Hand-over from my visit to the city hospital's logistics team.

They want a self-driving delivery robot with two locked drawers. It carries medicines and samples between pharmacy, laboratory and wards, so that porters needn't walk each trip. With their sister hospitals I expect 300 a year.

**Load.** 15 kg in each drawer. Each must take two of their sample trays (320 x 130 x 100 mm) lying flat, and whatever the trays lie in must lift out for washing. On a level floor, a hand resting on the front of a full, open drawer with 80 N mustn't tip the robot.

**Building.** It turns on the spot in passages 750 mm wide and parks in bays 550 wide and 600 deep. Staff must see over it: 1,200 mm tall at most. Ramps are 1:12 and lift sills up to 12 mm. Speed 1 m/s. Empty, at most 70 kg. There are open stairs.

**Duty.** A 10-hour shift, driving a third of the time, then 10 hours on the existing wall docks. These have two level, sprung contact bars, 106 and 138 mm above the floor, pressing with 20 N each and giving 29.2 V at 3 A. An infrared beacon sits between them at 122 mm.

**Surroundings.** Indoors, mopped floors, wiped daily with disinfectant.

**People.** Staff sign in at the robot with their hospital card. Its state must show from all sides. The emergency stop must work without software. With a flat battery, the drawers must still open for an authorised person, and one nurse must be able to wheel the robot away.

**Money.** Aim for 4,000 euros in parts and labour, and 15,000 for all tooling together. We are a sheet-metal and assembly shop with two fitters and hand tools, and we have no welder.

**Design reasoning**

**Working loads**

I plan for 55 kg empty and 85 kg laden, and calculate with 90. A 1:12 ramp then pulls with 90 x 9.81 x 0.083 = 73 N. Below, "ahead" means toward the drawer side.

**Fitting the passage and staying upright**

1. *Footprint 480 x 500, corners R45, driven wheels on the middle axle.* The robot turns about its own centre. Its corners sweep 2 x (283 + 45) = 656 mm. A body that filled the 550 x 600 bay would sweep 777 and jam in the passage.

2. *Drawers one above the other.* Side by side in 550 mm, each would be about 230 wide inside its slides, but two trays need 260. Stacked, each drawer holds two ABS bins, 404 x 190 x 150, with a flat floor of about 356 x 142.

3. *Drawer travel 250, not full extension.* The front casters touch the floor 165 ahead of the axle, so the weight holds with 540 N x 0.165 = 89 N m. The worst load is 15 kg all in the front bin: 147 N x 0.215 = 32 N m. The drawer's own 4 kg or so takes 10. The remaining 47 N m stands 140 N on the drawer's front, 335 ahead of the casters. The rockers' play eats into that, so the slides stop at 250, where the front bin still lifts out, 35 clear of the cabinet. With 300 travel 99 N would be left before that play, and with 400 only about 40. The price is that the front bin must come out before the rear one.

4. *One drawer at a time.* Two drawers loaded like that take 84 of the 89 N m, and a hand on one of them tips the robot with 5 / 0.335 = 15 N. Software can't guard this when keys are used, so an 8 mm stainless rod stands between notched acetal rails on the drawers. It is 4.5 longer than the gap between the rails, so whichever drawer leaves first pins the other.

**Grip, sills and stairs**

5. *Rockers carry the driven wheels.* With rigid wheels, front casters on a 12 mm sill would lift the middle by 6 to 7 and leave the tyres hanging. Sprung posts press equally hard empty or full. Instead, a milled aluminium rocker on each side has its tyre 110 ahead of a 12 mm pin and its rear caster touching the floor 95 behind, so tyre load grows with payload: about 280 N for both, laden (estimate). Rubber rings limit the tyre to about 7 mm each way.

6. *Hub motors.* An in-line gearmotor of some 150 mm would run into the battery's bay. The ramp needs 73 / 2 x 0.0825 = 3.0 N m a wheel; each motor gives 6 rated and 15 peak. The 16 mm steel axle has flats 13 apart and a 9 mm bore for the leads. At three times the wheel load, 420 N x 47 mm / 297 mm³ = 66 MPa at the flats. A 12 mm bar clamps it with four M5 at 6 N m: 12 kN x 13.7 mm / 720 mm³ = 228 MPa, under the 276 of 6061-T6. But preload set by torque scatters by a quarter or so, which makes 285: the bar must get thicker or the torque lower.

7. *Brakes that close without power.* Two of 5 N m hold 10 / 0.0825 = 121 N against the ramp's 73. Two knobs in the rear skirt release them by cable, so a dead robot rolls.

8. *A climbing wheel between the front casters.* A 75 mm caster at a 12 mm sill needs a push of 1.08 times its load, or 370 N at about 345 N of front load. An 80 mm wheel running 6.5 clear of the floor meets only 5.5 mm of step and needs about 200 N; the casters, partly lifted by then, need about 250 N for the rest. The rear casters, under some 209 N, need 226. All this exceeds the tyres' grip, so the robot needs a run-up at sills.

9. *Stairs.* Four distance sensors look down through the slot above the skirt; the front pair meets the floor about 710 beyond the casters. On the level the brakes stop the robot in 1 / (2 x 1.34) = 0.37 m, plus 0.15 for reaction. That takes a grip of 121 / 280 = 0.43, and more as braking unloads the tyres, so the speed allowed on wet floors has to be found by test. Down a ramp they'd need about 1.1 m, so speed there is held to 0.7 m/s (0.57 m).

**Locks without handles**

10. *Latch at the back.* A steel strike on each drawer passes through the bulkhead under a hook. A servo lifts the hook, and a spring plunger pushes the drawer out 15 mm for a hand to grip. So the drawers' faces have nothing to catch on or to wipe round. A key in the rear panel lifts the same hook.

**A shop without a welder, and 15,000 for tools**

11. *Frame.* The base is a 4.76 steel plate, turned posts and a 6.35 aluminium deck. The cabinet's walls, shelf and bulkhead are folded 1.52 aluminium, riveted together and screwed to a 4.76 floor and a 3.04 roof. A welded tube frame would have to be bought in.

12. *Covers.* Injection moulds for skirts and top would use up the tooling money. These are vacuum-formed in 3 mm ABS; side skins and drawer fronts are cut sheet, bent hot. Only the bond boss, at 20 a robot and 6,000 a year, earns a mould.

13. *Top.* Screen, camera and card reader lie on a 16 degree slope under foam gaskets. An opal PC band round the body shows the state on all sides, by steady or flashing light.

**Power and stopping**

14. *Battery.* 25.6 V x 20 Ah = 512 Wh, low in the base. Driving takes 30 W to hold the two brakes open and about 30 to roll (20 N at 1 m/s, with losses); over a third of the time that averages 20. With 30 for computers and sensors and 7 for screen and light, the mean draw is 57 W. Screen and light are rated 6 each, so they must be dimmed to average 7.

15. *Stop button.* Each of its two contacts opens one of two relays in series and one torque-off input of the driver. Either alone ends the drive and shuts the brakes.

16. *Dock.* Two nickel-plated brass bars sit in an acetal block at 106 and 138, with the infrared eye at 122.

**Making**

- Laser and brake: brackets, trays, walls, bulkhead, shelf, console. Bottom plate, deck, cabinet floor, roof and caster arms stay flat, and are drilled or tapped after the laser.
- Turned: posts, risers, axles, hub drums and covers, latch pins, plungers.
- Milled: rockers, contact block, contacts, top blocks.
- Sawn, then drilled: clamps, axle blocks, rod guides; the forks also get a milled slot, and the ribs are only sawn.
- Vacuum-formed: skirts, top, bins. Like the turned and milled pieces, they come from outside shops.
- Bought: motor cores, brakes, casters, dampers, slides (35 kg a pair), servos, battery, driver, computers, sensors, screen, bearings, fasteners.

**Leads**

- Leads run in P-clips under the deck, clear of the rockers. Motor leads leave through the axles with a slack loop.
- One trunk rises through a sleeve into the cabinet, behind the bulkhead.
- Most plugs of unlike duty differ in series or poles.

**Assembly and service**

1. Build the hub motors, then the rockers with brakes and clamps.
2. Fit casters, rockers, posts, driver, battery and power board to the bottom plate.
3. Screw down the deck with lidar, computer and dampers; hook in the brake cables; slide on the skirts.
4. Rivet the cabinet, bolt it to the risers, fit latches and lock board.
5. Add console, top, skins and drawers, then the latches' hooks; close the rear panel.
6. For a new battery, take off the rear skirt and its sensor bracket.

**Check against the brief**

- 15 kg a drawer: met for a spread load, about 19 kg with the drawer on slides for 35; with all of it in front and a hand leaning there, to be tested.
- Trays: met, 320 x 130 on a floor of 356 x 142. Washing: the bins lift out; how hot they are washed has to be asked, as ABS softens near 90 °C.
- Turning: met, 656. Bay: met, 480 x 527 over the stop button. Height: met, 1,059.
- Leaning hand: 140 N calculated, without the rockers' play, which lowers it; to be tested.
- Ramp: torque met; grip to be tested. Sill: missed from a standstill; with a run-up to be tested, and larger casters are needed if that fails.
- Speed: met on dry, level floors, 12.2 rad/s x 0.0825 m = 1.01 m/s; the hospital has yet to agree to 0.7 down ramps.
- Mass: 55 kg planned, without the larger battery, ballast and scanners; to be weighed with them.
- Shift: 512 / 57 = 9.0 h, missed by an hour; the robot needs a top-up at a dock during the shift. A 40 Ah battery must end that: 1,024 / 57 = 18.0 h, or 14.4 when aged to 80 %, both less with the scanners' draw; room for it and some 5 kg more have to be found.
- Charging: 20 Ah / 3 A = 6.7 h, about 8 with the tail and the computers asleep; the 22 Ah of a full shift take 7.4, or about 9, and longer with the scanners, of whose draw the hour left covers only 3 Ah x 25.6 V / 10 h = 8 W; to be tested.
- Dock heights, visible state, keys, stop without software: met, as drawn in 16, 13, 10 and 15. The dock's push of 2 x 20 N: met, the brakes hold 121.
- Sign-in: a reader is fitted; the hospital must name its card type before one is chosen.
- Wheeling away: about 20 N estimated; to be tested.
- Stairs: to be tested, with the ramp speed limit.
- Mopping and disinfectant: to be tested on ABS and PC.
- Cost and tooling: not costed, nor are the two fitters' hours for 300 a year; both are due before release. Formed covers, folded sheet, bought slides and a single injection mould serve them; the scanners count against the 4,000 euros.

Trade-offs and open hazards:

- Empty, a shove of about 60 N at the top of the upper drawer lifts the front casters; the dampers set them down gently. With the rear casters swung in it falls over at 89 / 0.92 = 97 N, or sooner with the rockers' play, and a shove from behind tips it forward as easily. So ballast must go low in the base, as much behind the axle as ahead; the full 70 kg would stand 687 N x 0.165 / 0.92 = 123 N, but how much of it the push at sills and the braking before stairs allow has to be worked out.
- In reverse the casters swing round and the tyres lose some load.
- There is no bumper, so safety-rated laser scanners must open both stop channels early enough for the robot to halt short of a person, ahead or behind, and it must then drive on without the reset on the screen that a stop now needs; their places and their price, a heavy one within 4,000 euros, have to be worked out. The model below has none of these changes yet: scanners, ballast and battery all hold up its release, as do the axle clamps (6) and the plugs below.
- Left and right brake plugs are alike, as are the two servos' and the two closure sensors'; only a test finds a swap. The trunk's and the charging plugs are alike too, and only the length and clips of their leads keep them apart. All these pairs must get differently coded plugs.

design.py (build123d, millimetres) builds the pieces and their assembly, and ends with product, the parts list, where each made piece names the folder of its shop programs. Its other words: bodies: what moves as one, the first standing still; joins: how the copies of a body hold; joints: a tree, each at 0 in the pose drawn; stops: copies that meet at the end of a range; couples: gears, screws, belts and cables; followers: pushed along until they touch; rolls: how it runs on the floor; springs: their two ends; cables: drawn only; order: each copy with the way it comes from, and how far; show: about six seconds of the product at work; along: threaded on before the wire is fixed; carries: the load of its use; yearly: how many are made in a year; spec: the ratings, loads, sizes and flows of such a product; drives: what moves each axis; tools: tool points with their payload. Part 1 of 5:

FILE: design.py
"""Hospital delivery robot: a cabinet with two locked drawers on a base with two driven wheels.
x is to the right, y to the rear, z up; the origin lies on the floor between the drive wheels."""

import functools
import math

from build123d import *


# ---------------------------------------------------------------- outside
WIDTH, DEPTH, CORNER = 480, 500, 45
SKIN, GAP = 3, 2
SKIRT_BOTTOM, SKIRT_TOP, SKIRT_EDGE = 30, 220, 7
SKIRT_DRAFT = 1  # the upright walls lean in
SKIRT_SPLIT = 1  # seam between the two skirts
SKIRT_OPENING = (400, 442, 20)  # width, length, corner radius
CABINET_BOTTOM, FRONT_HEIGHT = 243, 337
TIERS = [CABINET_BOTTOM, CABINET_BOTTOM + FRONT_HEIGHT + GAP]
CABINET_HEIGHT = 2 * FRONT_HEIGHT + GAP
FRONT_WRAP = 47
BAND_Z, BAND_HEIGHT, BAND_DEPTH = CABINET_BOTTOM + CABINET_HEIGHT + GAP, 12, 8
BAND_JOINT = 1  # at the rear
GLUE_LINE, POWDER_T = 0.1, 0.06
TOP_Z, TOP_WALL_Z = BAND_Z + BAND_HEIGHT + GLUE_LINE, 953
TOP_DRAFT = 2  # the wall leans in
SLOPE, SCREEN_Y, SCREEN_Z = 16, -205, 987
# Rows of the dome: height; set in from the wall at the sides, the front (None: on the slope) and the rear; corner radii at front and rear
DOME = [*[(z, 0, front, 0, 44, 44) for z, front in ((958, 0), (964, 0.3), (970, 2.1), (975, 6.5), (978, 12.5), (980, None), (986, None))],
        (994, 1, None, 1, 44, 44), (1003, 5, None, 4, 45, 46), (1011, 14, None, 10, 46, 49), (1019, 29, None, 20, 47, 54),
        (1027, 48, None, 33, 48, 59), (1035, 71, None, 49, 50, 62), (1043, 98, None, 69, 52, 63), (1050, 128, 266, 91, 50, 57), (1055, 158, 290, 111, 38, 42),
        (1058, 187, 309, 128, 23, 24), (1059, 210, 322, 141, 11, 11)]
# On the slope, from the middle of the screen's lower edge: x, y, width, height
SCREEN, CAMERA, READER = (0, 70, 228, 140), (0, -17, 32, 12), (168, 14, 46, 32)
WINDOW_GAP = 1
SONAR_Z, SONAR_PITCH, SONAR_D = 172, 25, 14
EYE_Z, EYE_D = 122, 14
CONTACT_ZS, CONTACT_LENGTH, CONTACT_HEIGHT = (106, 138), 62, 5

# ---------------------------------------------------------------- sheet and standard sizes
THIN, THICK, FLOOR_T, DECK_T = 1.52, 3.04, 4.76, 6.35
BEND_R = {THIN: 1.6, THICK: 3.5}
CLEAR = {2.5: 2.9, 3: 3.4, 4: 4.5, 5: 5.5, 6: 6.6, 8: 9}
PITCH = {2.5: 0.45, 3: 0.5, 4: 0.7, 5: 0.8, 6: 1, 8: 1.25, 10: 1.5}
CORE = {2.5: 2.05, 3: 2.5, 4: 3.3, 5: 4.2, 6: 5, 8: 6.8, 10: 8.5}
RIVET_D, RIVET_HOLE, STANDOFF_D, STANDOFF_H, BOARD_T = 4, 4.2, 4.2, 8, 1.6
LEAD, SINK_D, CLINCH_D = 0.5, 13.5, 5.4


def grid(xs, ys):
    return [(x, y) for x in xs for y in ys]


def both(a):
    return (-a, a)


# ---------------------------------------------------------------- base frame
PLATE_TOP, PLATE_T, PLATE_INSET = 37.5, 4.76, 5
PLATE_UNDER = PLATE_TOP - PLATE_T
DECK_TOP, DECK_INSET = SKIRT_TOP - SKIN, 11
DECK_UNDER = DECK_TOP - DECK_T
# The casters stand as far out as they can swivel inside the skirt: the front ones on brackets, the rear ones on the rockers.
CASTER_X, CASTER_Y, CASTER_HEIGHT, CASTER_D, CASTER_TRAIL, CASTER_WELL = 160, 185, 100, 75, 20, 124
CASTER_HOLES = grid(both(23), both(23))
BRACKET_LEG, BRACKET_FOOT, BRACKET_OUT, BRACKET_IN = 68, 98, 50, 60
BRACKET_TOP = CASTER_HEIGHT + THICK
BRACKET_FEET = [(-86, -44), (-86, 36), (-44, -86), (36, -86)]
BRACKET_TRAY = [(-48, -8), (-48, -48), (-8, -48)]
POST_AT, POST_D, POST_THREAD = 36, 16, 16
POST_LENGTH, FRAME_POST_LENGTH = DECK_UNDER - BRACKET_TOP, DECK_UNDER - PLATE_TOP
CORNERS = [Pos(sx * CASTER_X, -CASTER_Y) * Rot(0, 0, a) for sx, a in ((-1, 180), (1, 270))]
FOOT_HOLES = [tuple((c * Pos(*p)).position)[:2] for c in CORNERS for p in BRACKET_FEET]
DECK_POSTS = grid(both(CASTER_X + POST_AT), [-CASTER_Y - POST_AT])
FRAME_POSTS = grid(both(160), [-76]) + grid(both(200), [104]) + grid(both(108), [133])
# A wheel between the front casters runs clear of the floor, and lifts them half way up a sill.
CLIMBER, CLIMBER_Y, CLIMBER_CLEAR = (80, 24, 28), -203, 6.5  # diameter, tread, hub
CLIMBER_Z, CLIMBER_SLOT = CLIMBER[0] / 2 + CLIMBER_CLEAR, CLIMBER[2] + 0.5
CLIMBER_PIN, AXLE_BLOCK, AXLE_BLOCK_HOLES, AXLE_BLOCK_BORE = (8, 50), (16, 40, 20), grid([0], both(13)), (8.1, 11)
AXLE_BLOCK_X = (CLIMBER_SLOT + AXLE_BLOCK[0]) / 2
AXLE_BLOCK_SCREWS = [(s * AXLE_BLOCK_X, CLIMBER_Y + y) for s in both(1) for _, y in AXLE_BLOCK_HOLES]
DRAINS, DRAIN_D = grid(both(190), both(60)), 6  # over the wheel wells
SKIRT_HOLES = grid(both(214), (-150, -50, 50, 150))
RISERS, RISER_D, RISER_SPIGOT, SPIGOT_LENGTH, SPIGOT_PLAY = grid(both(182), (-20, 160)), 24, 12, 3, 0.5
RISER_WASHER = (21, 8.4, 4)
TRUNK, TRUNK_HOLE, TRUNK_BORE, TRUNK_D = (-110, 200), 30, 24, 36

# ---------------------------------------------------------------- suspension
# On each side a rocker carries the drive wheel ahead of its pivot and the rear caster behind it, so the tyres' load grows with the payload.
TRACK, WHEEL_D, TYRE_WIDTH = 392, 165, 46
AXLE_Z = WHEEL_D / 2
WHEEL_WELL, BRAKE_BAY = (196.5, 55, 160), (168, 44, 110)  # middle, width, length
ROCKER_X, ROCKER_WIDTH, ROCKER_Y, ROCKER_Z = 134, 30, 110, 54  # its pivot
ROCKER_PIN, ROCKER_PRESS, ROCKER_BOSS = (12, 60), 0.03, 14
NOSE_END, NOSE_ROOT, NOSE_UNDER, NOSE_TOP, BELLY_Y, ARCH_Y, ARCH_TOP, TAIL_END = -78, -44, 64, 78, 40, 52, 76, 122
# Side view: y, z and the radius at that corner
ROCKER = [(NOSE_END, NOSE_UNDER, 1), (BELLY_Y, NOSE_UNDER, 10), (ARCH_Y, ARCH_TOP, 10), (ROCKER_Y - ROCKER_BOSS, ARCH_TOP, 8), (ROCKER_Y - ROCKER_BOSS, ROCKER_Z - ROCKER_BOSS, 10),
          (TAIL_END, ROCKER_Z - ROCKER_BOSS, 10), (TAIL_END, CASTER_HEIGHT, 1), (NOSE_ROOT, CASTER_HEIGHT, 3), (NOSE_ROOT, NOSE_TOP, 8), (NOSE_END, NOSE_TOP, 1)]
CLAMP, CLAMP_GAP, CLAMP_SEAT, CLAMP_THREAD = (ROCKER_WIDTH, 48, 12), 0.5, 50, 12
CLAMP_HOLES = grid(both(8), both(16))
BUSH_D, BUSH_BORE, BUSH_LENGTH, BUSH_FLANGE = 14, 12.06, 14, (20, 1)
# The fork, about the pivot; its web lies ahead, under the rocker's arch, and leaves the caster room to swivel
FORK_WIDTH, FORK_SPAN, FORK_HEIGHT, FORK_SLOT_END, FORK_SLOT_R = 60, (-50, 11), 32, -38, 6.5
FORK_SLOT = ROCKER_WIDTH + 2 * BUSH_FLANGE[1] + 0.2
FORK_HOLES, FORK_DOWELS, DOWEL = grid(both(23), (-42, -14)), grid(both(23), [-28]), (6, 16)
DOWEL_SEAT, DOWEL_HOLE = DOWEL[0] - 0.03, DOWEL[0] + 0.1
ARM_T, ARM_HOLES, ARM_THREAD = 9.53, grid([0], (66, 108)), 12
ARM_X = CASTER_X - ROCKER_X
ARM = [(-ROCKER_WIDTH / 2, 56), (ROCKER_WIDTH / 2, 56), (ARM_X + 32, CASTER_Y - 35), (ARM_X + 32, CASTER_Y + 32), (-ROCKER_WIDTH / 2, CASTER_Y + 32)]
# The rocker's nose plays between two rubber rings on a shoulder screw, which a nut draws onto the plate.
STOP_Y, STOP_SHOULDER, STOP_CLEAR, STOP_WASHER, BUFFER = -62, (10, 70), 17, (20, 10.5, 2), (25, 9.5, 15)
STOP_THREAD, STOP_UNDERCUT, STOP_SEAT = (8, 13), (6, 3.1), 8.1  # ISO 7379
STOPS = grid((ROCKER_X, -ROCKER_X), [STOP_Y])
STOP_TOP = PLATE_TOP + STOP_SHOULDER[1]
BUFFER_ZS = (PLATE_TOP, STOP_TOP - STOP_WASHER[2] - BUFFER[2])
# A damper hangs from the deck and follows each rocker: after a hard shove it sets the front casters down at 0.05 m/s.
SHOCKS, SHOCK_TUBE, SHOCK_STUD, SHOCK_ROD, SHOCK_STROKE = grid((ROCKER_X, -ROCKER_X), [-33]), (19, 76), (8, 6), 8, (16, 9)  # the stroke closing and opening
SHOCK_PISTON, SHOCK_PISTON_Z, SHOCK_BALL = (15, 10), -58, 12


def rocker_angle(nose_z, buffer_z):
    """How far the nose drops until its face at one height meets a buffer's edge at the other."""
    reach, rise = ROCKER_Y - STOP_Y + BUFFER[0] / 2, buffer_z - ROCKER_Z
    return math.degrees(math.asin((nose_z - ROCKER_Z) / math.hypot(reach, rise)) - math.atan2(rise, reach))


DROOP, BUMP = rocker_angle(NOSE_UNDER, BUFFER_ZS[0] + BUFFER[2]), rocker_angle(NOSE_TOP, BUFFER_ZS[1])

# ---------------------------------------------------------------- hub motor, z outward from the tyre's middle
RIM_D, RIM_Z, LIP_D, DRUM_FACE, DRUM_FLOOR = 128, TYRE_WIDTH / 2, 134, 26, 21
MAGNET_D, MAGNET_BORE, STATOR_D, STACK = 112, 100, 98.6, (-9, 15)
OUTER_BEARING, INNER_BEARING = (15, 32, 9, 20.4), (17, 35, 10, 22.8)  # 6002 and 6003: bore, outside, width, inner ring
SEAT_PRESS, JOURNAL_PLAY, STATOR_PRESS, END_FLOAT = 0.02, 0.01, 0.04, 0.2  # the outer rings turn and are pressed; the inner ones slide on, g6
SEAL_D, SEAL_T, SEAL_LIP = 25, 4, 16.9
COVER_T, COVER_END, COVER_SPIGOT, COVER_BOSS = 4, -38, 6, 48
RING_CORD, RING_GROOVE, RING_WIDTH = 2, 108.8, 2.65
COVER_CIRCLE, COVER_SCREWS, COVER_THREAD = 120, 6, 8
AXLE_D, AXLE_FLATS, AXLE_BORE, AXLE_BORE_END = 16, 13, 9, -6
AXLE_END = ROCKER_X - ROCKER_WIDTH / 2 - TRACK / 2
AXLE_SHANK = AXLE_END + ROCKER_WIDTH
BRAKE, BRAKE_HOLES, BRAKE_THREAD = (84, 49, 19), grid(both(36), [0]), 12  # outside, bore, length
BRAKE_DISC, BRAKE_DISC_Z, BRAKE_GAP = (62, 5.6), -36.3, 0.1
# The disc floats on the cover's boss, a straight-sided spline ISO 14 8x42x48; 5 N m on half its teeth press them with 10 MPa.
SPLINE_TEETH, SPLINE_ROOT, SPLINE_TOOTH, SPLINE_LENGTH, SPLINE_RADII, SPLINE_PLAY = 8, 42, 8, -RIM_Z - COVER_T - COVER_END, (1.7, 0.3), 0.05
# The brake's hand lever: its pivot (y, z), its arm, and the height of the cable's stop over the axle
LEVER_PIVOT, LEVER_ARM, LEVER_WIDTH, LEVER_SWING, LEVER_STOP = (34, -52), 23, 8, 25, 62
LEVER_EYE, BRAKE_LEAD_Z = LEVER_PIVOT[1] - LEVER_ARM, -39
AXLE_TIP = DRUM_FLOOR + OUTER_BEARING[2] - LEAD
COLLAR_D, STATOR_BORE, STATOR_HUB = 21, 18, (-1, 17)
KEY, KEY_Z, KEY_DEPTH = (6, 14), 8, 3.5  # DIN 6885 A 6x6x14
LEAD_SLOT = (9.5, 19.5, -12.25)  # width, length, middle
# Leads: diameter, place in the axle's bore, and where they rise through its slot. The phases are single PTFE cores of 1.5 mm2.
PHASE_LEADS = [(2.4, (1.2, -2.5), -4.2), (2.4, (2.9, 0), -6), (2.4, (1.2, 2.5), -7.8)]
ENCODER_LEAD, POTTING = (3.5, (-2.3, 0), -12), 10
ENCODER_Z, ENCODER_HOLES = -16, [(27 * math.cos(math.radians(a)), 27 * math.sin(math.radians(a))) for a in (30, 150, 270)]

# Turned outlines: diameter, z and the chamfer at that corner
DRUM = [(MAGNET_D, -RIM_Z, 1), (RIM_D, -RIM_Z, 1), (RIM_D, RIM_Z), (LIP_D, RIM_Z), (LIP_D, DRUM_FACE, 1), (56, DRUM_FACE), (42, 34), (0, 34),
        (0, 31.5), (26, 31.5), (26, DRUM_FLOOR + OUTER_BEARING[2]), (OUTER_BEARING[1] - SEAT_PRESS, DRUM_FLOOR + OUTER_BEARING[2]),
        (OUTER_BEARING[1] - SEAT_PRESS, DRUM_FLOOR, LEAD), (106, DRUM_FLOOR), (106, STACK[1]), (MAGNET_D, STACK[1])]
COVER = [(SEAL_D, COVER_END, LEAD), (COVER_BOSS, COVER_END, LEAD), (COVER_BOSS, -RIM_Z - COVER_T), (RIM_D - 1, -RIM_Z - COVER_T, LEAD), (RIM_D - 1, -RIM_Z),
         (MAGNET_D - 0.06, -RIM_Z), (MAGNET_D - 0.06, -RIM_Z + COVER_SPIGOT, LEAD), (102, -RIM_Z + COVER_SPIGOT), (102, -RIM_Z),
         (INNER_BEARING[1] - SEAT_PRESS, -RIM_Z, LEAD), (INNER_BEARING[1] - SEAT_PRESS, -RIM_Z - INNER_BEARING[2]), (SEAL_D, -RIM_Z - INNER_BEARING[2])]
RING_Z = -RIM_Z + COVER_SPIGOT / 2
INNER_SEAT, STATOR_SEAT, OUTER_SEAT, AXLE_SHOULDER = INNER_BEARING[0] - JOURNAL_PLAY, STATOR_BORE + STATOR_PRESS, OUTER_BEARING[0] - JOURNAL_PLAY, DRUM_FLOOR - END_FLOAT
AXLE = [(0, AXLE_END), (AXLE_D, AXLE_END, LEAD), (AXLE_D, AXLE_SHANK), (INNER_SEAT, AXLE_SHANK + 1.5), (INNER_SEAT, -RIM_Z),
        (COLLAR_D, -RIM_Z), (COLLAR_D, STATOR_HUB[0]), (STATOR_SEAT, STATOR_HUB[0]), (STATOR_SEAT, AXLE_SHOULDER, LEAD),
        (OUTER_SEAT, AXLE_SHOULDER), (OUTER_SEAT, AXLE_TIP, LEAD), (0, AXLE_TIP)]

# ---------------------------------------------------------------- electrics of the base
BATTERY, BATTERY_Y, BATTERY_PLAY, PAD_T, PAD_FITTED = (190, 140, 120), 66, 1.5, 10, 7
# The battery slides in from the rear with its straps. Their noses dip 5 mm, find the slots of the tray's lip with the pads still slack, and draw the straps down.
STRAP_X, STRAP_WIDTH, STRAP_FOOT, STRAP_TONGUE, TONGUE_Z = 48, 24, 27, 11, 20
STRAP_NOSE, STRAP_DIP, STRAP_NOSE_R, LIP_SLOT = 12, 25, 8, 9
STRAP_Y, LIP_Y, LIP = BATTERY[1] / 2 + 17, BATTERY[1] / 2 + 6, (132, 30)
STRAP_HOLES, BATTERY_HOLES = grid(both(STRAP_X), [STRAP_Y]), grid(both(83), [-STRAP_Y])
BATTERY_Z = PLATE_TOP + THIN
DRIVER, DRIVER_Y, DRIVER_HOLES = (120, 90, 30), -105, grid(both(54), both(38))
TRAY, TRAY_Y, TRAY_TAB = (176, 132, 12), -138, 56
TRAY_HOLES = [(s * (CASTER_X + x), -CASTER_Y - y - TRAY_Y) for s in both(1) for x, y in BRACKET_TRAY[:2]]
POWER_BOARD, POWER_HOLES = (180, 120), grid((-80, 0, 80), both(53))
POWER_PLUGS = {"battery": (-66, 47), "driver": (62, 47), "trunk": (-82, 14), "stop": (-82, -2), "switch": (-82, -18),
               "left brake": (-82, -41), "cliff": (-62, -53), "dock": (-40, -53), "eye": (-14, -53), "front sonar": (14, -53),
               "enable": (82, 42.5), "battery data": (82, 30), "computer": (82, 12), "charger": (82, -8), "rear sonar": (82, -26), "right brake": (82, -41)}
COMPUTER, COMPUTER_HOLES = (140, 110, 36), grid(both(60), both(45))
LIDAR_Y, LIDAR_Z, LIDAR_BASE, LIDAR_HEIGHT, LIDAR_HOLES = -170, 176, 60, 62, grid(both(22), both(22))
LIDAR_NECK, LIDAR_PLUG_Z, COLLAR_HOLE = 56, 14.5, 62
LIDAR_LEG, LIDAR_FOOT, LIDAR_FEET = 38, 68, grid(both(56), both(20))
SENSOR_Y, SENSOR_WIDTH, SENSOR_TOP, SENSOR_FOOT, SENSOR_ARCH = 229, 116, 188, 33, (66, 84)
SENSOR_FEET = grid(both(45), [23])
SONAR_HOLES, BLOCK_HOLES, CONTACT_HOLES = grid(both(26), [SONAR_Z]), grid(both(32), [EYE_Z]), grid(both(20), CONTACT_ZS)
SONAR_PLUG = (SONAR_PITCH / 2, SONAR_Z)
BLOCK, CONTACT_DEPTH, CONTACT_POCKET, CONTACT_THREAD, EYE_THREAD, EYE_TAIL = (80, 52, 14), 10, 3, 6, 12, 12
CONTACT_SLEEVE, CONTACT_SLEEVE_HOLE, WAVE_WASHER = (4.5, 2.7, BLOCK[2] - CONTACT_POCKET), 4.6, (6, 2.7, 0.5)  # screw force and current pass through metal only
LUG_T, LUG_BARREL = 0.8, (-5, 0, 8)  # ring terminal: its thickness, and the mouth of its barrel
# The depth camera hangs at the front of the slot, over the lidar's plane; it sees the floor from 0.4 m on, and the robot's full height from 1.4 m.
DEPTH_CAMERA, DEPTH_CAMERA_Y, DEPTH_CAMERA_HOLES, DEPTH_CAMERA_PLUG = (70, 22, 14), -233, grid(both(22.5), [0]), (8, 10)
PORT_X, PORT_Z, PORT_D = 72, 125, 16
# Without power, two knobs in the rear skirt lift the brakes by Bowden cables; pulled and twisted they stay out, and the robot rolls with 20 N.
RELEASE_X, RELEASE_Y, RELEASE_Z, RELEASE_STROKE, RELEASE_KNOB, RELEASE_THREAD, RELEASE_TAIL, BOWDEN_R = 150, 238, 190, 10, 22, (10, 12), 40, 35
RELEASE_BRACKET, RELEASE_FEET = (40, 34, 14), grid(both(13), [-24])  # width, foot, and leg below the control
# Cliff sensors at the four corners look out through the slot, down and outward. They meet the floor 710 beyond the casters and 130 outside them;
# laden, the robot stops from 1 m/s in 510, with 0.15 s to react.
CLIFF_X, CLIFF_Y, CLIFF_DIP, CLIFF_SPLAY = 146, 217, 20, 12
CLIFF, CLIFF_HOLES, CLIFF_PLUG = (28, 14, 9), grid(both(10), [0]), (7, 12)
CLIFF_WIDTH, CLIFF_FOOT, CLIFF_TAB, CLIFF_FEET = 30, 19, 22, grid(both(9), [12])
CLIFFS = [Rot(0, 0, turn) * Pos(s * CLIFF_X, -CLIFF_Y) * Rot(0, 0, s * CLIFF_SPLAY) for turn in (0, 180) for s in (1, -1)]
CLIFF_SCREWS = [tuple((c * Pos(*p)).position)[:2] for c in CLIFFS for p in CLIFF_FEET]
# Rubber-lined P-clips hold the leads under the deck, 95 above the rockers. Each clip: x and y of its loop, and the way from there to its screw
CLIP_WALL, CLIP_WIDTH, CLIP_REACH, CLIP_SPACER, HARNESS_D, LEAD_D, WIRE_D = 1.5, 10, 12, (8, 4.3, 12), 10, 8, 3
HARNESS_X, HARNESS_YS, BRAKE_LEAD_X, BRAKE_LEAD_YS = 82, (-100, 10, 120), 108, (-80, -135)
LEFT_CLIPS, RIGHT_CLIPS = ([(s * HARNESS_X, y, 90 - 90 * s) for y in HARNESS_YS] for s in (-1, 1))
BRAKE_CLIPS = [(s * BRAKE_LEAD_X, y, 90 - 90 * s) for s in (1, -1) for y in BRAKE_LEAD_YS]
MOTOR_CLIPS = [(s * 82, -82, -90) for s in (1, -1)]  # on the bottom plate, beside the driver
FLOOR_LEAD_X, FLOOR_LEAD_Y = 158, 213
FLOOR_CLIPS = [(FLOOR_LEAD_X, y, 180) for y in (-110, 80)] + [(x, FLOOR_LEAD_Y, 90) for x in both(70)]


def clip_screws(clips):
    return [(x + CLIP_REACH * round(math.cos(math.radians(way))), y + CLIP_REACH * round(math.sin(math.radians(way)))) for x, y, way in clips]


# ---------------------------------------------------------------- cabinet frame
FLOOR_Z, FRAME_INSET = 246, (4, 6)
FLOOR_TOP, ROOF_UNDER = FLOOR_Z + FLOOR_T, BAND_Z - THICK
RISER_HEIGHT = FLOOR_Z - DECK_TOP
BOSS_HEIGHT, BOSS_D, BOSS_FLANGE, BOSS_PILOT = 12, 8.4, (30, 2), (2.7, 10)
BOSS_RIB = [(1, 24, 1.6), (11.5, 4, 1.2)]  # height, length and thickness at its foot and its top
WALL_X, WALL_Y = WIDTH / 2 - SKIN - BOSS_HEIGHT, 216
WALL_INNER = WALL_X - THIN
WALL_FOOT, WALL_HEAD, WALL_LIP, WALL_FLANGE_Y = 60, 35, 9, (-210, 182)
BULKHEAD_Y, FLANGE, FLANGE_HOLE = 185, 26, 16
BULKHEAD_REAR = BULKHEAD_Y + THIN
SHELF_Z, SHELF_FRONT, SHELF_FLANGE = 590, -208, 22
SHELF_RIVET_Z, SHELF_RIVET_YS, SHELF_RIVET_XS = 577, (-180, -10, 160), (-100, -20, 110)
BULKHEAD_RIVET_ZS = (290, 480, 690, 880)
BULKHEAD_HOLES = grid((-120, -30, 30, 120), [BULKHEAD_Y - FLANGE_HOLE])
FLOOR_HOLES = grid(both(205), (-190, 70)) + BULKHEAD_HOLES
ROOF_HOLES = grid(both(205), (-190, 30)) + BULKHEAD_HOLES
SKIN_BOSSES = grid((-175, 150), (285, 545, 880))
# Ribs of square tube, bonded behind the panels, bear on the metal walls: a drawer front gives 1.4 under 35 N, a side skin 3 under 50 N.
RIB_LENGTH, RIB_WALL, RIB_R, SKIN_RIBS, FRONT_RIBS = 390, 1.5, 2, (261, 380, 505, 630, 760, 906), (28, 125, 215)  # a front's are above its lower edge
STOP_Z, STOP_HOLE, FAN_Z, FAN_SIZE, FAN_T, INLET_Z = 885, 22.3, 780, 60, 15, 400
PANEL_WIDTH, PANEL_T, PANEL_POST_D, PANEL_THREAD = 338, 5, 10, 10
PANEL_POSTS = grid(both(150), (290, 540, 872)) + grid(both(28), [STOP_Z])  # the last two take a blow on the stop button
PANEL_Y = DEPTH / 2 - PANEL_T
PANEL_POST_LENGTH = PANEL_Y - BULKHEAD_REAR
FAN_HOLES = grid(both(25), both(25))
SPEAKER_X, SPEAKER_Z, SPEAKER, SPEAKER_HOLES = 95, 862, (70, 30, 16), grid(both(30), [0])
ANTENNA_X, ANTENNA_Z = 88, 790
CABLE_CLIPS = grid([TRUNK[0]], (310, 520, 670)) + [(-55, 800)]
LOCK_BOARD, LOCK_X, LOCK_Z, LOCK_HOLES = (120, 90), -25, 460, grid(both(55), both(40))
LOCK_PLUGS = {"upper servo": (-53, 24), "upper sensor": (-53, 8), "lower sensor": (-53, -8), "lower servo": (-53, -24),
              "supply": (52, -20), "computer": (38, 38), "link": (18, 38), "light": (-2, 38), "fan": (-22, 38)}

# ---------------------------------------------------------------- drawers, heights above a tier's lower edge
SLIDE_LENGTH, SLIDE_HEIGHT, SLIDE_SPACE, SLIDE_Z = 400, 45, 13.1, 195  # such slides take a side space of 12.7 to 13.5
STROKE, OVERTRAVEL = 250, 1.5
SLIDE_SETTING = 2  # each way, in slots of the tray: it sets the overtravel that the hook needs to drop
SLIDE_HOLES, RAIL_T, CATCH_LIFT = (30, 190, 350), 1.2, 3.5
# A damper on the right wall brakes the opening drawer by a rack: 10 N at 0.1 m/s.
DAMPER_Y, DAMPER_Z, DAMPER_HOLES, PINION_D = -192, 100, grid([0], both(16)), 24
RACK, RACK_Y, RACK_HOLES = (6, 330, 8), -40, (-150, 0, 150)
RACK_Z = DAMPER_Z - (PINION_D + RACK[2]) / 2 - 0.2
DRAWER_X, DRAWER_Z, DRAWER_FRONT, DRAWER_BACK = WALL_INNER - SLIDE_SPACE, 22, -231, 170
DRAWER_TALL, DRAWER_LOW, DRAWER_SLOPE, DRAWER_END = 300, 238, (-195, -100), 122
DRAWER_WALL_Y, DRAWER_WALL_TOP = -DEPTH / 2 + SKIN + BOSS_HEIGHT, 322
DRAWER_FLANGE, DRAWER_RIVET_Y, DRAWER_RIVET_XS, DRAWER_RIVET_ZS = 22, -221, (-150, 0, 150), (38, 155, 285)
FRONT_BOSSES = grid(both(180), (50, 290))
BIN, BIN_WALL, BIN_DRAFT = (404, 190, 150), 2, 3
FINGER_D, FINGER_HOLES, FINGER_DEPTH = 25, grid(both(16), [0]), 30  # in each end, below the rim
BIN_YS = [(DRAWER_WALL_Y + DRAWER_BACK) / 2 + y for y in both(BIN[1] / 2 + 3)]  # the front one lifts out, then the rear one slides forward

# ---------------------------------------------------------------- interlock on the left wall
# A rod stands between a rail on each drawer, and is 4.5 longer than the gap between them. The lower drawer, as it opens, lifts it into the upper one's notch;
# the upper one keeps it down in the lower one's. It needs no power, and no key lifts it.
LOCK_RAIL, LOCK_RAIL_ZS, LOCK_RAIL_HOLES = (10, 330, 16), (229, 35), (-120, 0, 120)  # the upper one is turned over; a tray has the holes of both
NOTCH_DEPTH, RAMP_Y, RAMP_ANGLE, RAIL_LEAD_IN = 6, -146, 35, 10
ROD_D, ROD_Y, ROD_PLAY, ROD_PIN, ROD_PIN_PRESS = 8, -148, 1.5, (3, 12), 0.02
GUIDE, GUIDE_ZS, GUIDE_HOLES, GUIDE_BORE, SHELF_NOTCH = (12, 40, 14), (490, 598), both(13), ROD_D + 0.2, 18
ROD_X, ROD_Z = GUIDE[0] / 2 - WALL_INNER, TIERS[0] + LOCK_RAIL_ZS[0] + LOCK_RAIL[2] / 2 - NOTCH_DEPTH
ROD_LENGTH = TIERS[1] + LOCK_RAIL_ZS[1] - LOCK_RAIL[2] / 2 - ROD_PLAY - ROD_Z
ROD_PIN_Z = GUIDE_ZS[0] + (GUIDE[2] + ROD_PIN[0]) / 2 - ROD_Z  # the rod hangs on it while the lower drawer is taken out
GUIDE_SCREWS = grid([ROD_Y + y for y in GUIDE_HOLES], GUIDE_ZS)

# ---------------------------------------------------------------- latch: y from the bulkhead's rear face, z from the strike's middle
LATCH_Z = 42
STRIKE_WIDTH, STRIKE_TONGUE, STRIKE_END, STRIKE_WINDOW = 50, 16, 22, (7, 6, 17)
STRIKE_FOOT = (0, 25, 200, 30, 4)  # it spreads a pull of 300 N over the tray's back
STRIKE_HOLES = grid((-85, -15, 15, 85), [19])
STRIKE_Y = DRAWER_BACK - BULKHEAD_REAR
UPRIGHT_X, UPRIGHT_DEPTH, LATCH_WIDTH, LATCH_SPAN = 15.5, 54, 84, (-28, 94)
LATCH_HOLES = [(38, -18), (38, 20), (68, 82)]
PIVOT_Y, PIVOT_D, PIVOT_PLAY, CLIP_GROOVE, CLIP_T = 40, 6, 0.1, 5, 0.7
TAIL_HALF, TAIL_TOP, TOOTH_PLAY = 7, 48, 0.1
SERVO_Y, SERVO_Z, SERVO, SERVO_OFFSET, SERVO_SWING = 25, 50, (20, 40, 36.6), 10, 60
SERVO_HOLES = grid((SERVO_Y - 5, SERVO_Y + 5), (SERVO_Z + SERVO_OFFSET - 24.5, SERVO_Z + SERVO_OFFSET + 24.5))  # standard servo, 49 x 10
SERVO_SCREWS = [SERVO_HOLES[0], SERVO_HOLES[-1]]
HORN_LENGTH, HORN_TIP = 20, 4
HORN_REST = math.degrees(math.asin((PIVOT_Y - TAIL_HALF - HORN_TIP - SERVO_Y) / HORN_LENGTH))
# Springs: wire, outside, active coils, free length, fitted length
HOOK_SPRING_Z, HOOK_SPRING = -20, (0.7, 8, 10, 38, PIVOT_Y - TAIL_HALF)
# Without power, a quarter turn of the key in the rear panel presses the hook's heel down.
HEEL_END, HEEL_UNDER, HEEL_TOP = 16.5, -1, 4
KEY_LOCK_X, KEY_LOCK_Z, KEY_LOCK_D, KEY_LOCK_FLATS, KEY_LOCK_LENGTH, KEY_CAM, KEY_TURN = -16, 5, 19, 16, 9, (18, 10, 2.5), 90
KEY_LOCKS = [(KEY_LOCK_X, z + LATCH_Z + KEY_LOCK_Z) for z in TIERS]
EJECTOR_X, EJECTOR_STROKE, EJECTOR_THREAD, EJECTOR_FLATS = 58, 15, 14, 17
EJECTOR_NOSE, EJECTOR_WALL, EJECTOR_END, EJECTOR_PLUG, PISTON_LENGTH, PLUNGER_D = -13, 3, 56, 10, 4, 6
PISTON_Y = EJECTOR_NOSE + EJECTOR_WALL + EJECTOR_STROKE
EJECTOR_SPRING = (0.8, 8.2, 32, 87, EJECTOR_END - EJECTOR_PLUG - PISTON_Y - PISTON_LENGTH)  # 16 N pressed in, 11 N out; a laden drawer rolls with 4
CLOSURE_Z, CLOSURE_D, CLOSURE_SPAN = STRIKE_FOOT[1], 8, (STRIKE_Y + THICK + 2.3, 26)  # the sensor faces the strike's foot
PIN_SHOULDER, PIN_FLATS, PIN_COLLAR = THICK / 2 + 0.25, 13, 16
LATCH_PIN = [(0, -5), (PIVOT_D - PIVOT_PLAY, -5, LEAD), (PIVOT_D - PIVOT_PLAY, PIN_SHOULDER), (PIN_COLLAR, PIN_SHOULDER), (PIN_COLLAR, UPRIGHT_X), (6, UPRIGHT_X), (6, UPRIGHT_X + 12, 0.7), (0, UPRIGHT_X + 12)]
PLUNGER = [(0, STRIKE_Y), (PLUNGER_D - 0.1, STRIKE_Y, 1), (PLUNGER_D - 0.1, PISTON_Y), (CORE[10] - 0.1, PISTON_Y), (CORE[10] - 0.1, PISTON_Y + PISTON_LENGTH, LEAD), (0, PISTON_Y + PISTON_LENGTH)]

# ---------------------------------------------------------------- under the top
CONSOLE_DEPTH, CONSOLE_SPAN, CONSOLE_X, CONSOLE_WING, CONSOLE_FOOT = 22, (-27, 150), 130, (202, 45), 26
CONSOLE_WINDOW = (10, BAND_Z + 26, 110, 30)
MODULE_TOP, GASKET_T = 6.5, 5  # soft EPDM foam, 5 kPa when the cover squeezes it to 3.5
DISPLAY_HOUSING, CAMERA_HOUSING, READER_HOUSING = (0, 72.5, 252, 159, 3), (0, -19, 46, 22, 3), (*READER[:2], 68, 54, 3)
DISPLAY_HOLES = grid(both(37.5), (SCREEN[1] - 37.5, SCREEN[1] + 37.5))  # VESA 75
READER_HOLES = grid((READER[0] - 19, READER[0] + 19), [READER[1]])
CAMERA_HOLES = grid(both(14), [CAMERA[1] + 2])
MODULE_PLUGS = {"display": (-20, SCREEN[1]), "camera": (0, CAMERA[1] + 3), "reader": READER[:2]}
TABLET, TABLET_Y, TABLET_HOLES = (140, 90, 30), 65, grid(both(77), both(35))
TOP_BLOCKS, BLOCK_WIDTH = grid(both(205), (-120, 140)), 16
GROMMETS = grid((-110, -55, 110), [206])
STRIP_T, STRIP_HEIGHT = 2.5, 8

FACET = Plane((0, SCREEN_Y, SCREEN_Z), x_dir=(1, 0, 0), z_dir=(0, -math.sin(math.radians(SLOPE)), math.cos(math.radians(SLOPE))))
CONSOLE_LINE = [tuple(FACET.from_local_coords((0, s, -CONSOLE_DEPTH - THIN / 2)))[1:] for s in CONSOLE_SPAN]
CONSOLE_HOLES = grid((-110, 0, 110), [CONSOLE_LINE[1][0] + FLANGE_HOLE])
ROOF_MOUNTS = CONSOLE_HOLES + [(x, y + TABLET_Y) for x, y in TABLET_HOLES]
X, Y, Z = Vector(1, 0, 0), Vector(0, 1, 0), Vector(0, 0, 1)
LOW = (Align.CENTER, Align.CENTER, Align.MIN)
HIGH = (Align.CENTER, Align.CENTER, Align.MAX)


# ================================================================ sketches and features that several pieces use
def folded(line, t, plane):
    """Section of a bent sheet of thickness t about its middle line."""
    points = [Vector(*p) for p in line]
    normals = [Z.cross(b - a).normalized() for a, b in zip(points, points[1:])]
    mitres = [normals[0], *((a + b) / (1 + a.dot(b)) for a, b in zip(normals, normals[1:])), normals[-1]]
    left, right = ([p + m * (side * t / 2) for p, m in zip(points, mitres)] for side in (1, -1))
    with BuildSketch(plane) as section:
        Polygon(*right, *reversed(left), align=None)
        for k in range(1, len(points) - 1):
            inner, outer = (left[k], right[k]) if normals[k - 1].cross(normals[k]).Z > 0 else (right[k], left[k])
            fillet(section.vertices().sort_by_distance(inner)[0], BEND_R[t])
            fillet(section.vertices().sort_by_distance(outer)[0], BEND_R[t] + t)
    return section.sketch


def turned(outline):
    """Half section of a turned piece."""
    with BuildSketch(Plane.XZ) as section:
        Polygon(*[(p[0] / 2, p[1]) for p in outline], align=None)
        for d, z, size in (p for p in outline if len(p) == 3):
            chamfer(section.vertices().sort_by_distance((d / 2, z, 0))[0], size)
    return section.sketch


def drilled(d, depth, thread=0, thread_depth=0):
    """A blind hole down from z = 0 that ends in the drill's point, with its thread."""
    mouth = [(thread, 0), (thread, -thread_depth), (d, -thread_depth)] if thread else [(d, 0)]
    with BuildPart() as hole:
        revolve(turned([(0, 0), *mouth, (d, -depth), (0, -depth - d / 2 / math.tan(math.radians(59)))]), Axis.Z)
    return hole.part


def tapped(d, depth):
    return drilled(CORE[d], depth + 3 * PITCH[d], d, depth)


def holes(places, d, plane=Plane.XY, depth=None):
    """Round holes square to a plane: through all, or depth to each side of it."""
    with Locations(plane), Locations(*places):
        Hole(d / 2, depth)


def plan(inset=0.0, z=0.0, inset_y=None):
    """The robot's rounded square, set in from the outside."""
    with BuildSketch(Plane.XY.offset(z)) as outline:
        RectangleRounded(WIDTH - 2 * inset, DEPTH - 2 * (inset if inset_y is None else inset_y), CORNER - inset)
    return outline.sketch


def shifted(places, dx, dy):
    return [(x + dx, y + dy) for x, y in places]


def across(y):
    """The plane at y, with x and z as its axes."""
    return Plane.XZ.offset(-y)


# ================================================================ base frame
def make_bottom_plate():
    with BuildPart() as plate:
        extrude(plan(PLATE_INSET), PLATE_T)
        with BuildSketch():
            with Locations(*grid(both(CASTER_X), both(CASTER_Y + CASTER_WELL / 2))):
                SlotCenterToCenter(CASTER_WELL, CASTER_WELL, rotation=90)
            for x, width, length in (WHEEL_WELL, BRAKE_BAY):
                with Locations(*grid(both(x), [0])):
                    RectangleRounded(width, length, 8)
            with Locations((0, CLIMBER_Y - CLIMBER[0] / 2)):
                RectangleRounded(CLIMBER_SLOT, 2 * CLIMBER[0] + 6, 4)
        extrude(amount=PLATE_T, mode=Mode.SUBTRACT)
        fillet(plate.edges().filter_by(Axis.Z).filter_by(lambda e: abs(e.center().Y) > CASTER_Y + CASTER_WELL / 4), 4)
        holes(FRAME_POSTS, CLEAR[6])
        holes(STOPS, STOP_SEAT)
        holes(FOOT_HOLES + AXLE_BLOCK_SCREWS + shifted(BATTERY_HOLES + STRAP_HOLES, 0, BATTERY_Y), 5)
        for x in both(ROCKER_X):
            holes(shifted(FORK_HOLES, x, ROCKER_Y), 5)
            holes(shifted(FORK_DOWELS, x, ROCKER_Y), DOWEL_SEAT)
        holes([(x, s * (SENSOR_Y - y)) for x, y in SENSOR_FEET for s in both(1)], 5)
        holes(shifted(DRIVER_HOLES, 0, DRIVER_Y) + clip_screws(MOTOR_CLIPS), 4)
    return plate.part


def make_caster_bracket():
    top = CASTER_HEIGHT - PLATE_TOP + THICK / 2
    line = [(BRACKET_OUT, top), (-BRACKET_LEG, top), (-BRACKET_LEG, THICK / 2), (-BRACKET_FOOT, THICK / 2)]
    with BuildPart() as bracket:
        extrude(folded(line, THICK, across(-BRACKET_IN)), BRACKET_IN + BRACKET_OUT, dir=Y)
        extrude(folded(line, THICK, Plane.YZ.offset(-BRACKET_IN)), BRACKET_IN + BRACKET_OUT, dir=X)
        fillet(bracket.edges().filter_by(Axis.Z).sort_by_distance((BRACKET_OUT, BRACKET_OUT, top))[0], 10)
        holes(CASTER_HOLES + [(POST_AT, POST_AT)], CLEAR[6])
        holes(BRACKET_TRAY, 3)
        holes(BRACKET_FEET, CLEAR[5])
    return bracket.part


def make_axle_block():
    """Its blind bore opens toward -x."""
    with BuildPart() as block:
        Box(*AXLE_BLOCK, align=LOW)
        holes(AXLE_BLOCK_HOLES, CLEAR[5])
        with Locations(Plane((-AXLE_BLOCK[0] / 2, 0, CLIMBER_Z - PLATE_TOP), z_dir=-X)):
            add(drilled(*AXLE_BLOCK_BORE), mode=Mode.SUBTRACT)
            Cone(AXLE_BLOCK_BORE[0] / 2, AXLE_BLOCK_BORE[0] / 2 + LEAD, LEAD, align=HIGH, mode=Mode.SUBTRACT)
    return block.part


def post(d, length, thread, depth):
    """A round post, tapped at both ends."""
    with BuildPart() as rod:
        Cylinder(d / 2, length, align=LOW)
        chamfer(rod.edges().filter_by(GeomType.CIRCLE), LEAD)
        with Locations(Pos(0, 0, length), Rot(180, 0, 0)):
            add(tapped(thread, depth), mode=Mode.SUBTRACT)
    return rod.part


def make_deck_post():
    return post(POST_D, POST_LENGTH, 6, POST_THREAD)


def make_frame_post():
    return post(POST_D, FRAME_POST_LENGTH, 6, POST_THREAD)


def make_deck():
    with BuildPart() as deck:
        extrude(plan(DECK_INSET), DECK_T)
        holes([(0, LIDAR_Y)], COLLAR_HOLE)
        holes(DRAINS, DRAIN_D)
        with Locations(Plane.XY.offset(DECK_T)), Locations(*DECK_POSTS, *FRAME_POSTS):
            CounterSinkHole(CLEAR[6] / 2, SINK_D / 2, counter_sink_angle=90)  # ISO 10642 M6
        holes(RISERS, RISER_SPIGOT)
        holes([TRUNK], TRUNK_HOLE)
        holes(SKIRT_HOLES + shifted(LIDAR_FEET, 0, LIDAR_Y) + clip_screws(LEFT_CLIPS + RIGHT_CLIPS + BRAKE_CLIPS), 4)
        for x in both(RELEASE_X):
            holes(shifted(RELEASE_FEET, x, RELEASE_Y), 4)
        holes(SHOCKS, SHOCK_STUD[0])
        holes(shifted(COMPUTER_HOLES, 0, BATTERY_Y), CLEAR[4])
    return deck.part


def spacer(d, spigot, bore):
    """Outline of a piece that stands between deck and cabinet floor, with a spigot in each."""
    low, high, neck = -SPIGOT_LENGTH, RISER_HEIGHT + SPIGOT_LENGTH, spigot - SPIGOT_PLAY
    return [(bore, low), (neck, low, LEAD), (neck, 0), (d, 0, LEAD), (d, RISER_HEIGHT, LEAD), (neck, RISER_HEIGHT), (neck, high, LEAD), (bore, high)]


RISER, TRUNK_SLEEVE = spacer(RISER_D, RISER_SPIGOT, 8), spacer(TRUNK_D, TRUNK_HOLE, TRUNK_BORE)


def revolved(outline):
    with BuildPart() as piece:
        revolve(turned(outline), Axis.Z)
    return piece.part


def make_riser():
    return revolved(RISER)


def make_trunk_sleeve():
    return revolved(TRUNK_SLEEVE)


# ================================================================ suspension and hub motor
def rocker_side():
    with BuildSketch(Plane.YZ) as side:
        Polygon(*[corner[:2] for corner in ROCKER], align=None)
        for y, z, r in ROCKER:
            fillet(side.vertices().sort_by_distance((y, z))[0], r)
    return side.sketch


def make_wheel_carrier():
    """The rocker of either side; y and the heights are the robot's."""
    seat = AXLE_Z + AXLE_FLATS / 2 - CLAMP_GAP
    with BuildPart() as carrier:
        extrude(rocker_side(), ROCKER_WIDTH / 2, both=True)
        with Locations((0, 0, seat)):
            Box(ROCKER_WIDTH, CLAMP_SEAT, WHEEL_D, align=LOW, mode=Mode.SUBTRACT)
        with Locations((0, 0, AXLE_Z - AXLE_FLATS / 2)):
            Box(ROCKER_WIDTH, AXLE_D + 0.1, WHEEL_D, align=LOW, mode=Mode.SUBTRACT)
        with Locations(*[Plane((x, ROCKER_Y, ROCKER_Z), z_dir=X * x) for x in both(ROCKER_WIDTH / 2)]):
            CounterSinkHole((ROCKER_PIN[0] - ROCKER_PRESS) / 2, ROCKER_PIN[0] / 2 + LEAD, counter_sink_angle=90)
        holes(shifted(BRAKE_HOLES, 0, AXLE_Z), CLEAR[5], Plane.YZ)
        holes([(0, STOP_Y)], STOP_CLEAR)
        with Locations(*[(x, y, seat) for x, y in CLAMP_HOLES]):
            add(tapped(5, CLAMP_THREAD), mode=Mode.SUBTRACT)
        with Locations(*[(x, y, CASTER_HEIGHT) for x, y in ARM_HOLES]):
            add(tapped(6, ARM_THREAD), mode=Mode.SUBTRACT)
    return carrier.part

def make_pivot_fork():
    """It stands on z = 0, under the pivot."""
    with BuildPart() as fork:
        with BuildSketch():
            with Locations((0, sum(FORK_SPAN) / 2)):
                Rectangle(FORK_WIDTH, FORK_SPAN[1] - FORK_SPAN[0])
            with Locations((0, FORK_SLOT_END + FORK_WIDTH / 2)):
                RectangleRounded(FORK_SLOT, FORK_WIDTH, FORK_SLOT_R, mode=Mode.SUBTRACT)
        extrude(amount=FORK_HEIGHT)
        holes(FORK_HOLES, CLEAR[5])
        holes(FORK_DOWELS, DOWEL_HOLE)
        holes([(0, ROCKER_Z - PLATE_TOP)], BUSH_D, Plane.YZ)
    return fork.part


def make_pivot_bush():
    (flange, t), end = BUSH_FLANGE, BUSH_LENGTH - BUSH_FLANGE[1]
    return revolved([(BUSH_BORE, -t), (flange, -t), (flange, 0), (BUSH_D + 0.03, 0), (BUSH_D + 0.03, end, LEAD), (BUSH_BORE, end, 0.3)])


def make_caster_arm():
    """The right one; turned over, it is the left."""
    with BuildPart() as arm:
        with BuildSketch() as outline:
            Polygon(*ARM, align=None)
            fillet(outline.vertices(), 6)
        extrude(amount=ARM_T)
        holes(ARM_HOLES, CLEAR[6])
        holes(shifted(CASTER_HOLES, ARM_X, CASTER_Y), 6)
    return arm.part


def make_stop_screw():
    """ISO 7379; its shoulder stands on z = 0."""
    (d, length), (thread, end), (neck, undercut) = STOP_SHOULDER, STOP_THREAD, STOP_UNDERCUT
    stud = [(0, -end), (thread, -end, 0.8), (thread, -undercut), (neck, -undercut), (neck, 0)]
    return keyed([*stud, (d, 0), (d, length), (16, length), (16, length + 7, 0.6), (0, length + 7)], length + 7, 5, 4)


def make_rocker_damper():
    """It hangs under z = 0 by its stud."""
    (d, length), (stud, high), (bore, piston), (closing, opening) = SHOCK_TUBE, SHOCK_STUD, SHOCK_PISTON, SHOCK_STROKE
    low, top = SHOCK_PISTON_Z - opening, SHOCK_PISTON_Z + piston + closing
    with BuildPart() as damper:
        revolve(turned([(0, high), (stud, high, 0.6), (stud, 0), (d, 0), (d, -length, 1), (SHOCK_ROD + 0.1, -length), (SHOCK_ROD + 0.1, low), (bore, low), (bore, top), (0, top)]), Axis.Z)
        with Locations(*[(x, 0, -length / 4) for x in both(d - 1)]):
            Box(d, d, 10, mode=Mode.SUBTRACT)  # flats for a spanner
    return damper.part


def make_rocker_damper_rod():
    (bore, piston), ball = SHOCK_PISTON, CASTER_HEIGHT - DECK_UNDER + SHOCK_BALL / 2
    with BuildPart() as rod:
        revolve(turned([(0, ball), (SHOCK_ROD, ball), (SHOCK_ROD, SHOCK_PISTON_Z), (bore - 0.1, SHOCK_PISTON_Z), (bore - 0.1, SHOCK_PISTON_Z + piston), (0, SHOCK_PISTON_Z + piston)]), Axis.Z)
        with Locations((0, 0, ball)):
            Sphere(SHOCK_BALL / 2)
    return rod.part


def make_brake():  # magnet, springs, armature and cover plate are drawn as one
    outside, bore, length = BRAKE
    with BuildPart() as brake:
        add(tube(outside, bore, length, AXLE_SHANK))
        add(tube(BRAKE_DISC[0] + 1, bore - 1, BRAKE_DISC[1] + 2 * BRAKE_GAP, BRAKE_DISC_Z - BRAKE_GAP), mode=Mode.SUBTRACT)
        holes(BRAKE_HOLES, 5, Plane.XY.offset(AXLE_SHANK), BRAKE_THREAD)
        with Locations(*[(x, LEVER_PIVOT[0], AXLE_SHANK) for x in both(LEVER_WIDTH / 2 + 1.5)]):
            Box(3, 10, 9, align=HIGH)  # ears
        holes([LEVER_PIVOT], 4.1, Plane.YZ, LEVER_WIDTH)
        with BuildSketch(Plane.YZ):  # the arm that stops the cable's sheath
            top, end = LEVER_STOP - 6, LEVER_EYE - 5
            Polygon((outside / 2 - 2, AXLE_SHANK), (top - 3, AXLE_SHANK), (top - 3, end), (top, end), (top, AXLE_SHANK + 3), (outside / 2 - 2, AXLE_SHANK + 3), align=None)
        extrude(amount=LEVER_WIDTH / 2 + 3, both=True)
        with Locations(Plane((0, top, LEVER_EYE), z_dir=Y)):
            Cylinder(3.5, LEVER_STOP - top, align=LOW)
            Hole(1, LEVER_STOP - top)
    return brake.part


def make_brake_lever():  # its cam and its switch lie inside the brake
    with BuildPart() as lever:
        with BuildSketch(Plane.YZ), Locations(LEVER_PIVOT):
            Circle(4)
            with Locations((0, -LEVER_ARM / 2)):
                SlotCenterToCenter(LEVER_ARM, 5, rotation=90)
        extrude(amount=LEVER_WIDTH / 2 - 0.1, both=True)
        with Locations((0, *LEVER_PIVOT)):
            Cylinder(2, LEVER_WIDTH + 6, rotation=(0, 90, 0))
    return lever.part


def spline(play=0.0):
    """The section of the cover's boss; with play, of the bore in the brake's disc."""
    with BuildSketch() as section:
        with PolarLocations(0, SPLINE_TEETH // 2, angular_range=180):
            Rectangle(COVER_BOSS + 2, SPLINE_TOOTH + 2 * play)
        Circle(COVER_BOSS / 2 + play, mode=Mode.INTERSECT)
        Circle(SPLINE_ROOT / 2 + play)
        for d, r in zip((SPLINE_ROOT, COVER_BOSS), (SPLINE_RADII[0] - play, SPLINE_RADII[1] + play)):
            fillet(section.vertices().filter_by(lambda v: abs(math.hypot(v.X, v.Y) - d / 2 - play) < 1e-3 and abs(v.Y) > 1e-3), r)
    return section.sketch


def double_d(d, flats, plane=Plane.XY):
    with BuildSketch(plane) as section:
        Circle(d / 2)
        Rectangle(flats, d + 2, mode=Mode.INTERSECT)
    return section.sketch


def make_brake_disc():
    with BuildPart() as disc:
        with Locations((0, 0, BRAKE_DISC_Z)):
            Cylinder(BRAKE_DISC[0] / 2, BRAKE_DISC[1], align=LOW)
        extrude(spline(SPLINE_PLAY), COVER_END, dir=Z, mode=Mode.SUBTRACT)
    return disc.part


def make_axle_clamp():
    with BuildPart() as clamp:
        Box(*CLAMP, align=LOW)
        holes(CLAMP_HOLES, CLEAR[5])
    return clamp.part


def tube(outside, bore, length, start=0.0):
    with BuildPart() as ring:
        with BuildSketch(Plane.XY.offset(start)):
            Circle(outside / 2)
            Circle(bore / 2, mode=Mode.SUBTRACT)
        extrude(amount=length)
    return ring.part


def coil(wire, outside, coils, free, fitted):
    return tube(outside, outside - 2 * wire, fitted)


def make_axle():
    with BuildPart() as axle:
        revolve(turned(AXLE), Axis.Z)
        with Locations(Pos(0, 0, AXLE_END) * Rot(180, 0, 0)):
            add(drilled(AXLE_BORE, AXLE_BORE_END - AXLE_END), mode=Mode.SUBTRACT)
        with Locations(*[(0, y, AXLE_END) for y in both((AXLE_FLATS + AXLE_D) / 2)]):
            Box(AXLE_D, AXLE_D, ROCKER_WIDTH, align=LOW, mode=Mode.SUBTRACT)
        with BuildSketch(across(0)), Locations((0, LEAD_SLOT[2])):
            SlotOverall(LEAD_SLOT[1], LEAD_SLOT[0], rotation=90)
        extrude(amount=COLLAR_D, dir=Y, mode=Mode.SUBTRACT)
        with BuildSketch(across(STATOR_BORE / 2 - KEY_DEPTH)), Locations((0, KEY_Z)):
            SlotOverall(KEY[1], KEY[0], rotation=90)
        extrude(amount=KEY[0], dir=Y, mode=Mode.SUBTRACT)
    return axle.part


def make_lead_seal():
    with BuildPart() as seal:
        Cylinder(AXLE_BORE / 2 - 0.02, POTTING, align=LOW)
        for d, place, _ in (*PHASE_LEADS, ENCODER_LEAD):
            holes([place], d)
    return seal.part


def make_hub_drum():
    with BuildPart() as drum:
        revolve(turned(DRUM), Axis.Z)
        with Locations(Pos(0, 0, -RIM_Z) * Rot(180, 0, 0)), PolarLocations(COVER_CIRCLE / 2, COVER_SCREWS):
            add(tapped(3, COVER_THREAD), mode=Mode.SUBTRACT)
    return drum.part


def make_hub_cover():
    with BuildPart() as cover:
        revolve(turned(COVER), Axis.Z)
        add(tube(MAGNET_D, RING_GROOVE, RING_WIDTH, RING_Z - RING_WIDTH / 2), mode=Mode.SUBTRACT)  # groove for the O-ring 108x2
        with BuildSketch(Plane.XY.offset(COVER_END)):
            Circle(COVER_BOSS / 2 + 1)
            add(spline(), mode=Mode.SUBTRACT)
        extrude(amount=SPLINE_LENGTH, dir=Z, mode=Mode.SUBTRACT)
        with PolarLocations(COVER_CIRCLE / 2, COVER_SCREWS):
            Hole(CLEAR[3] / 2)
    return cover.part
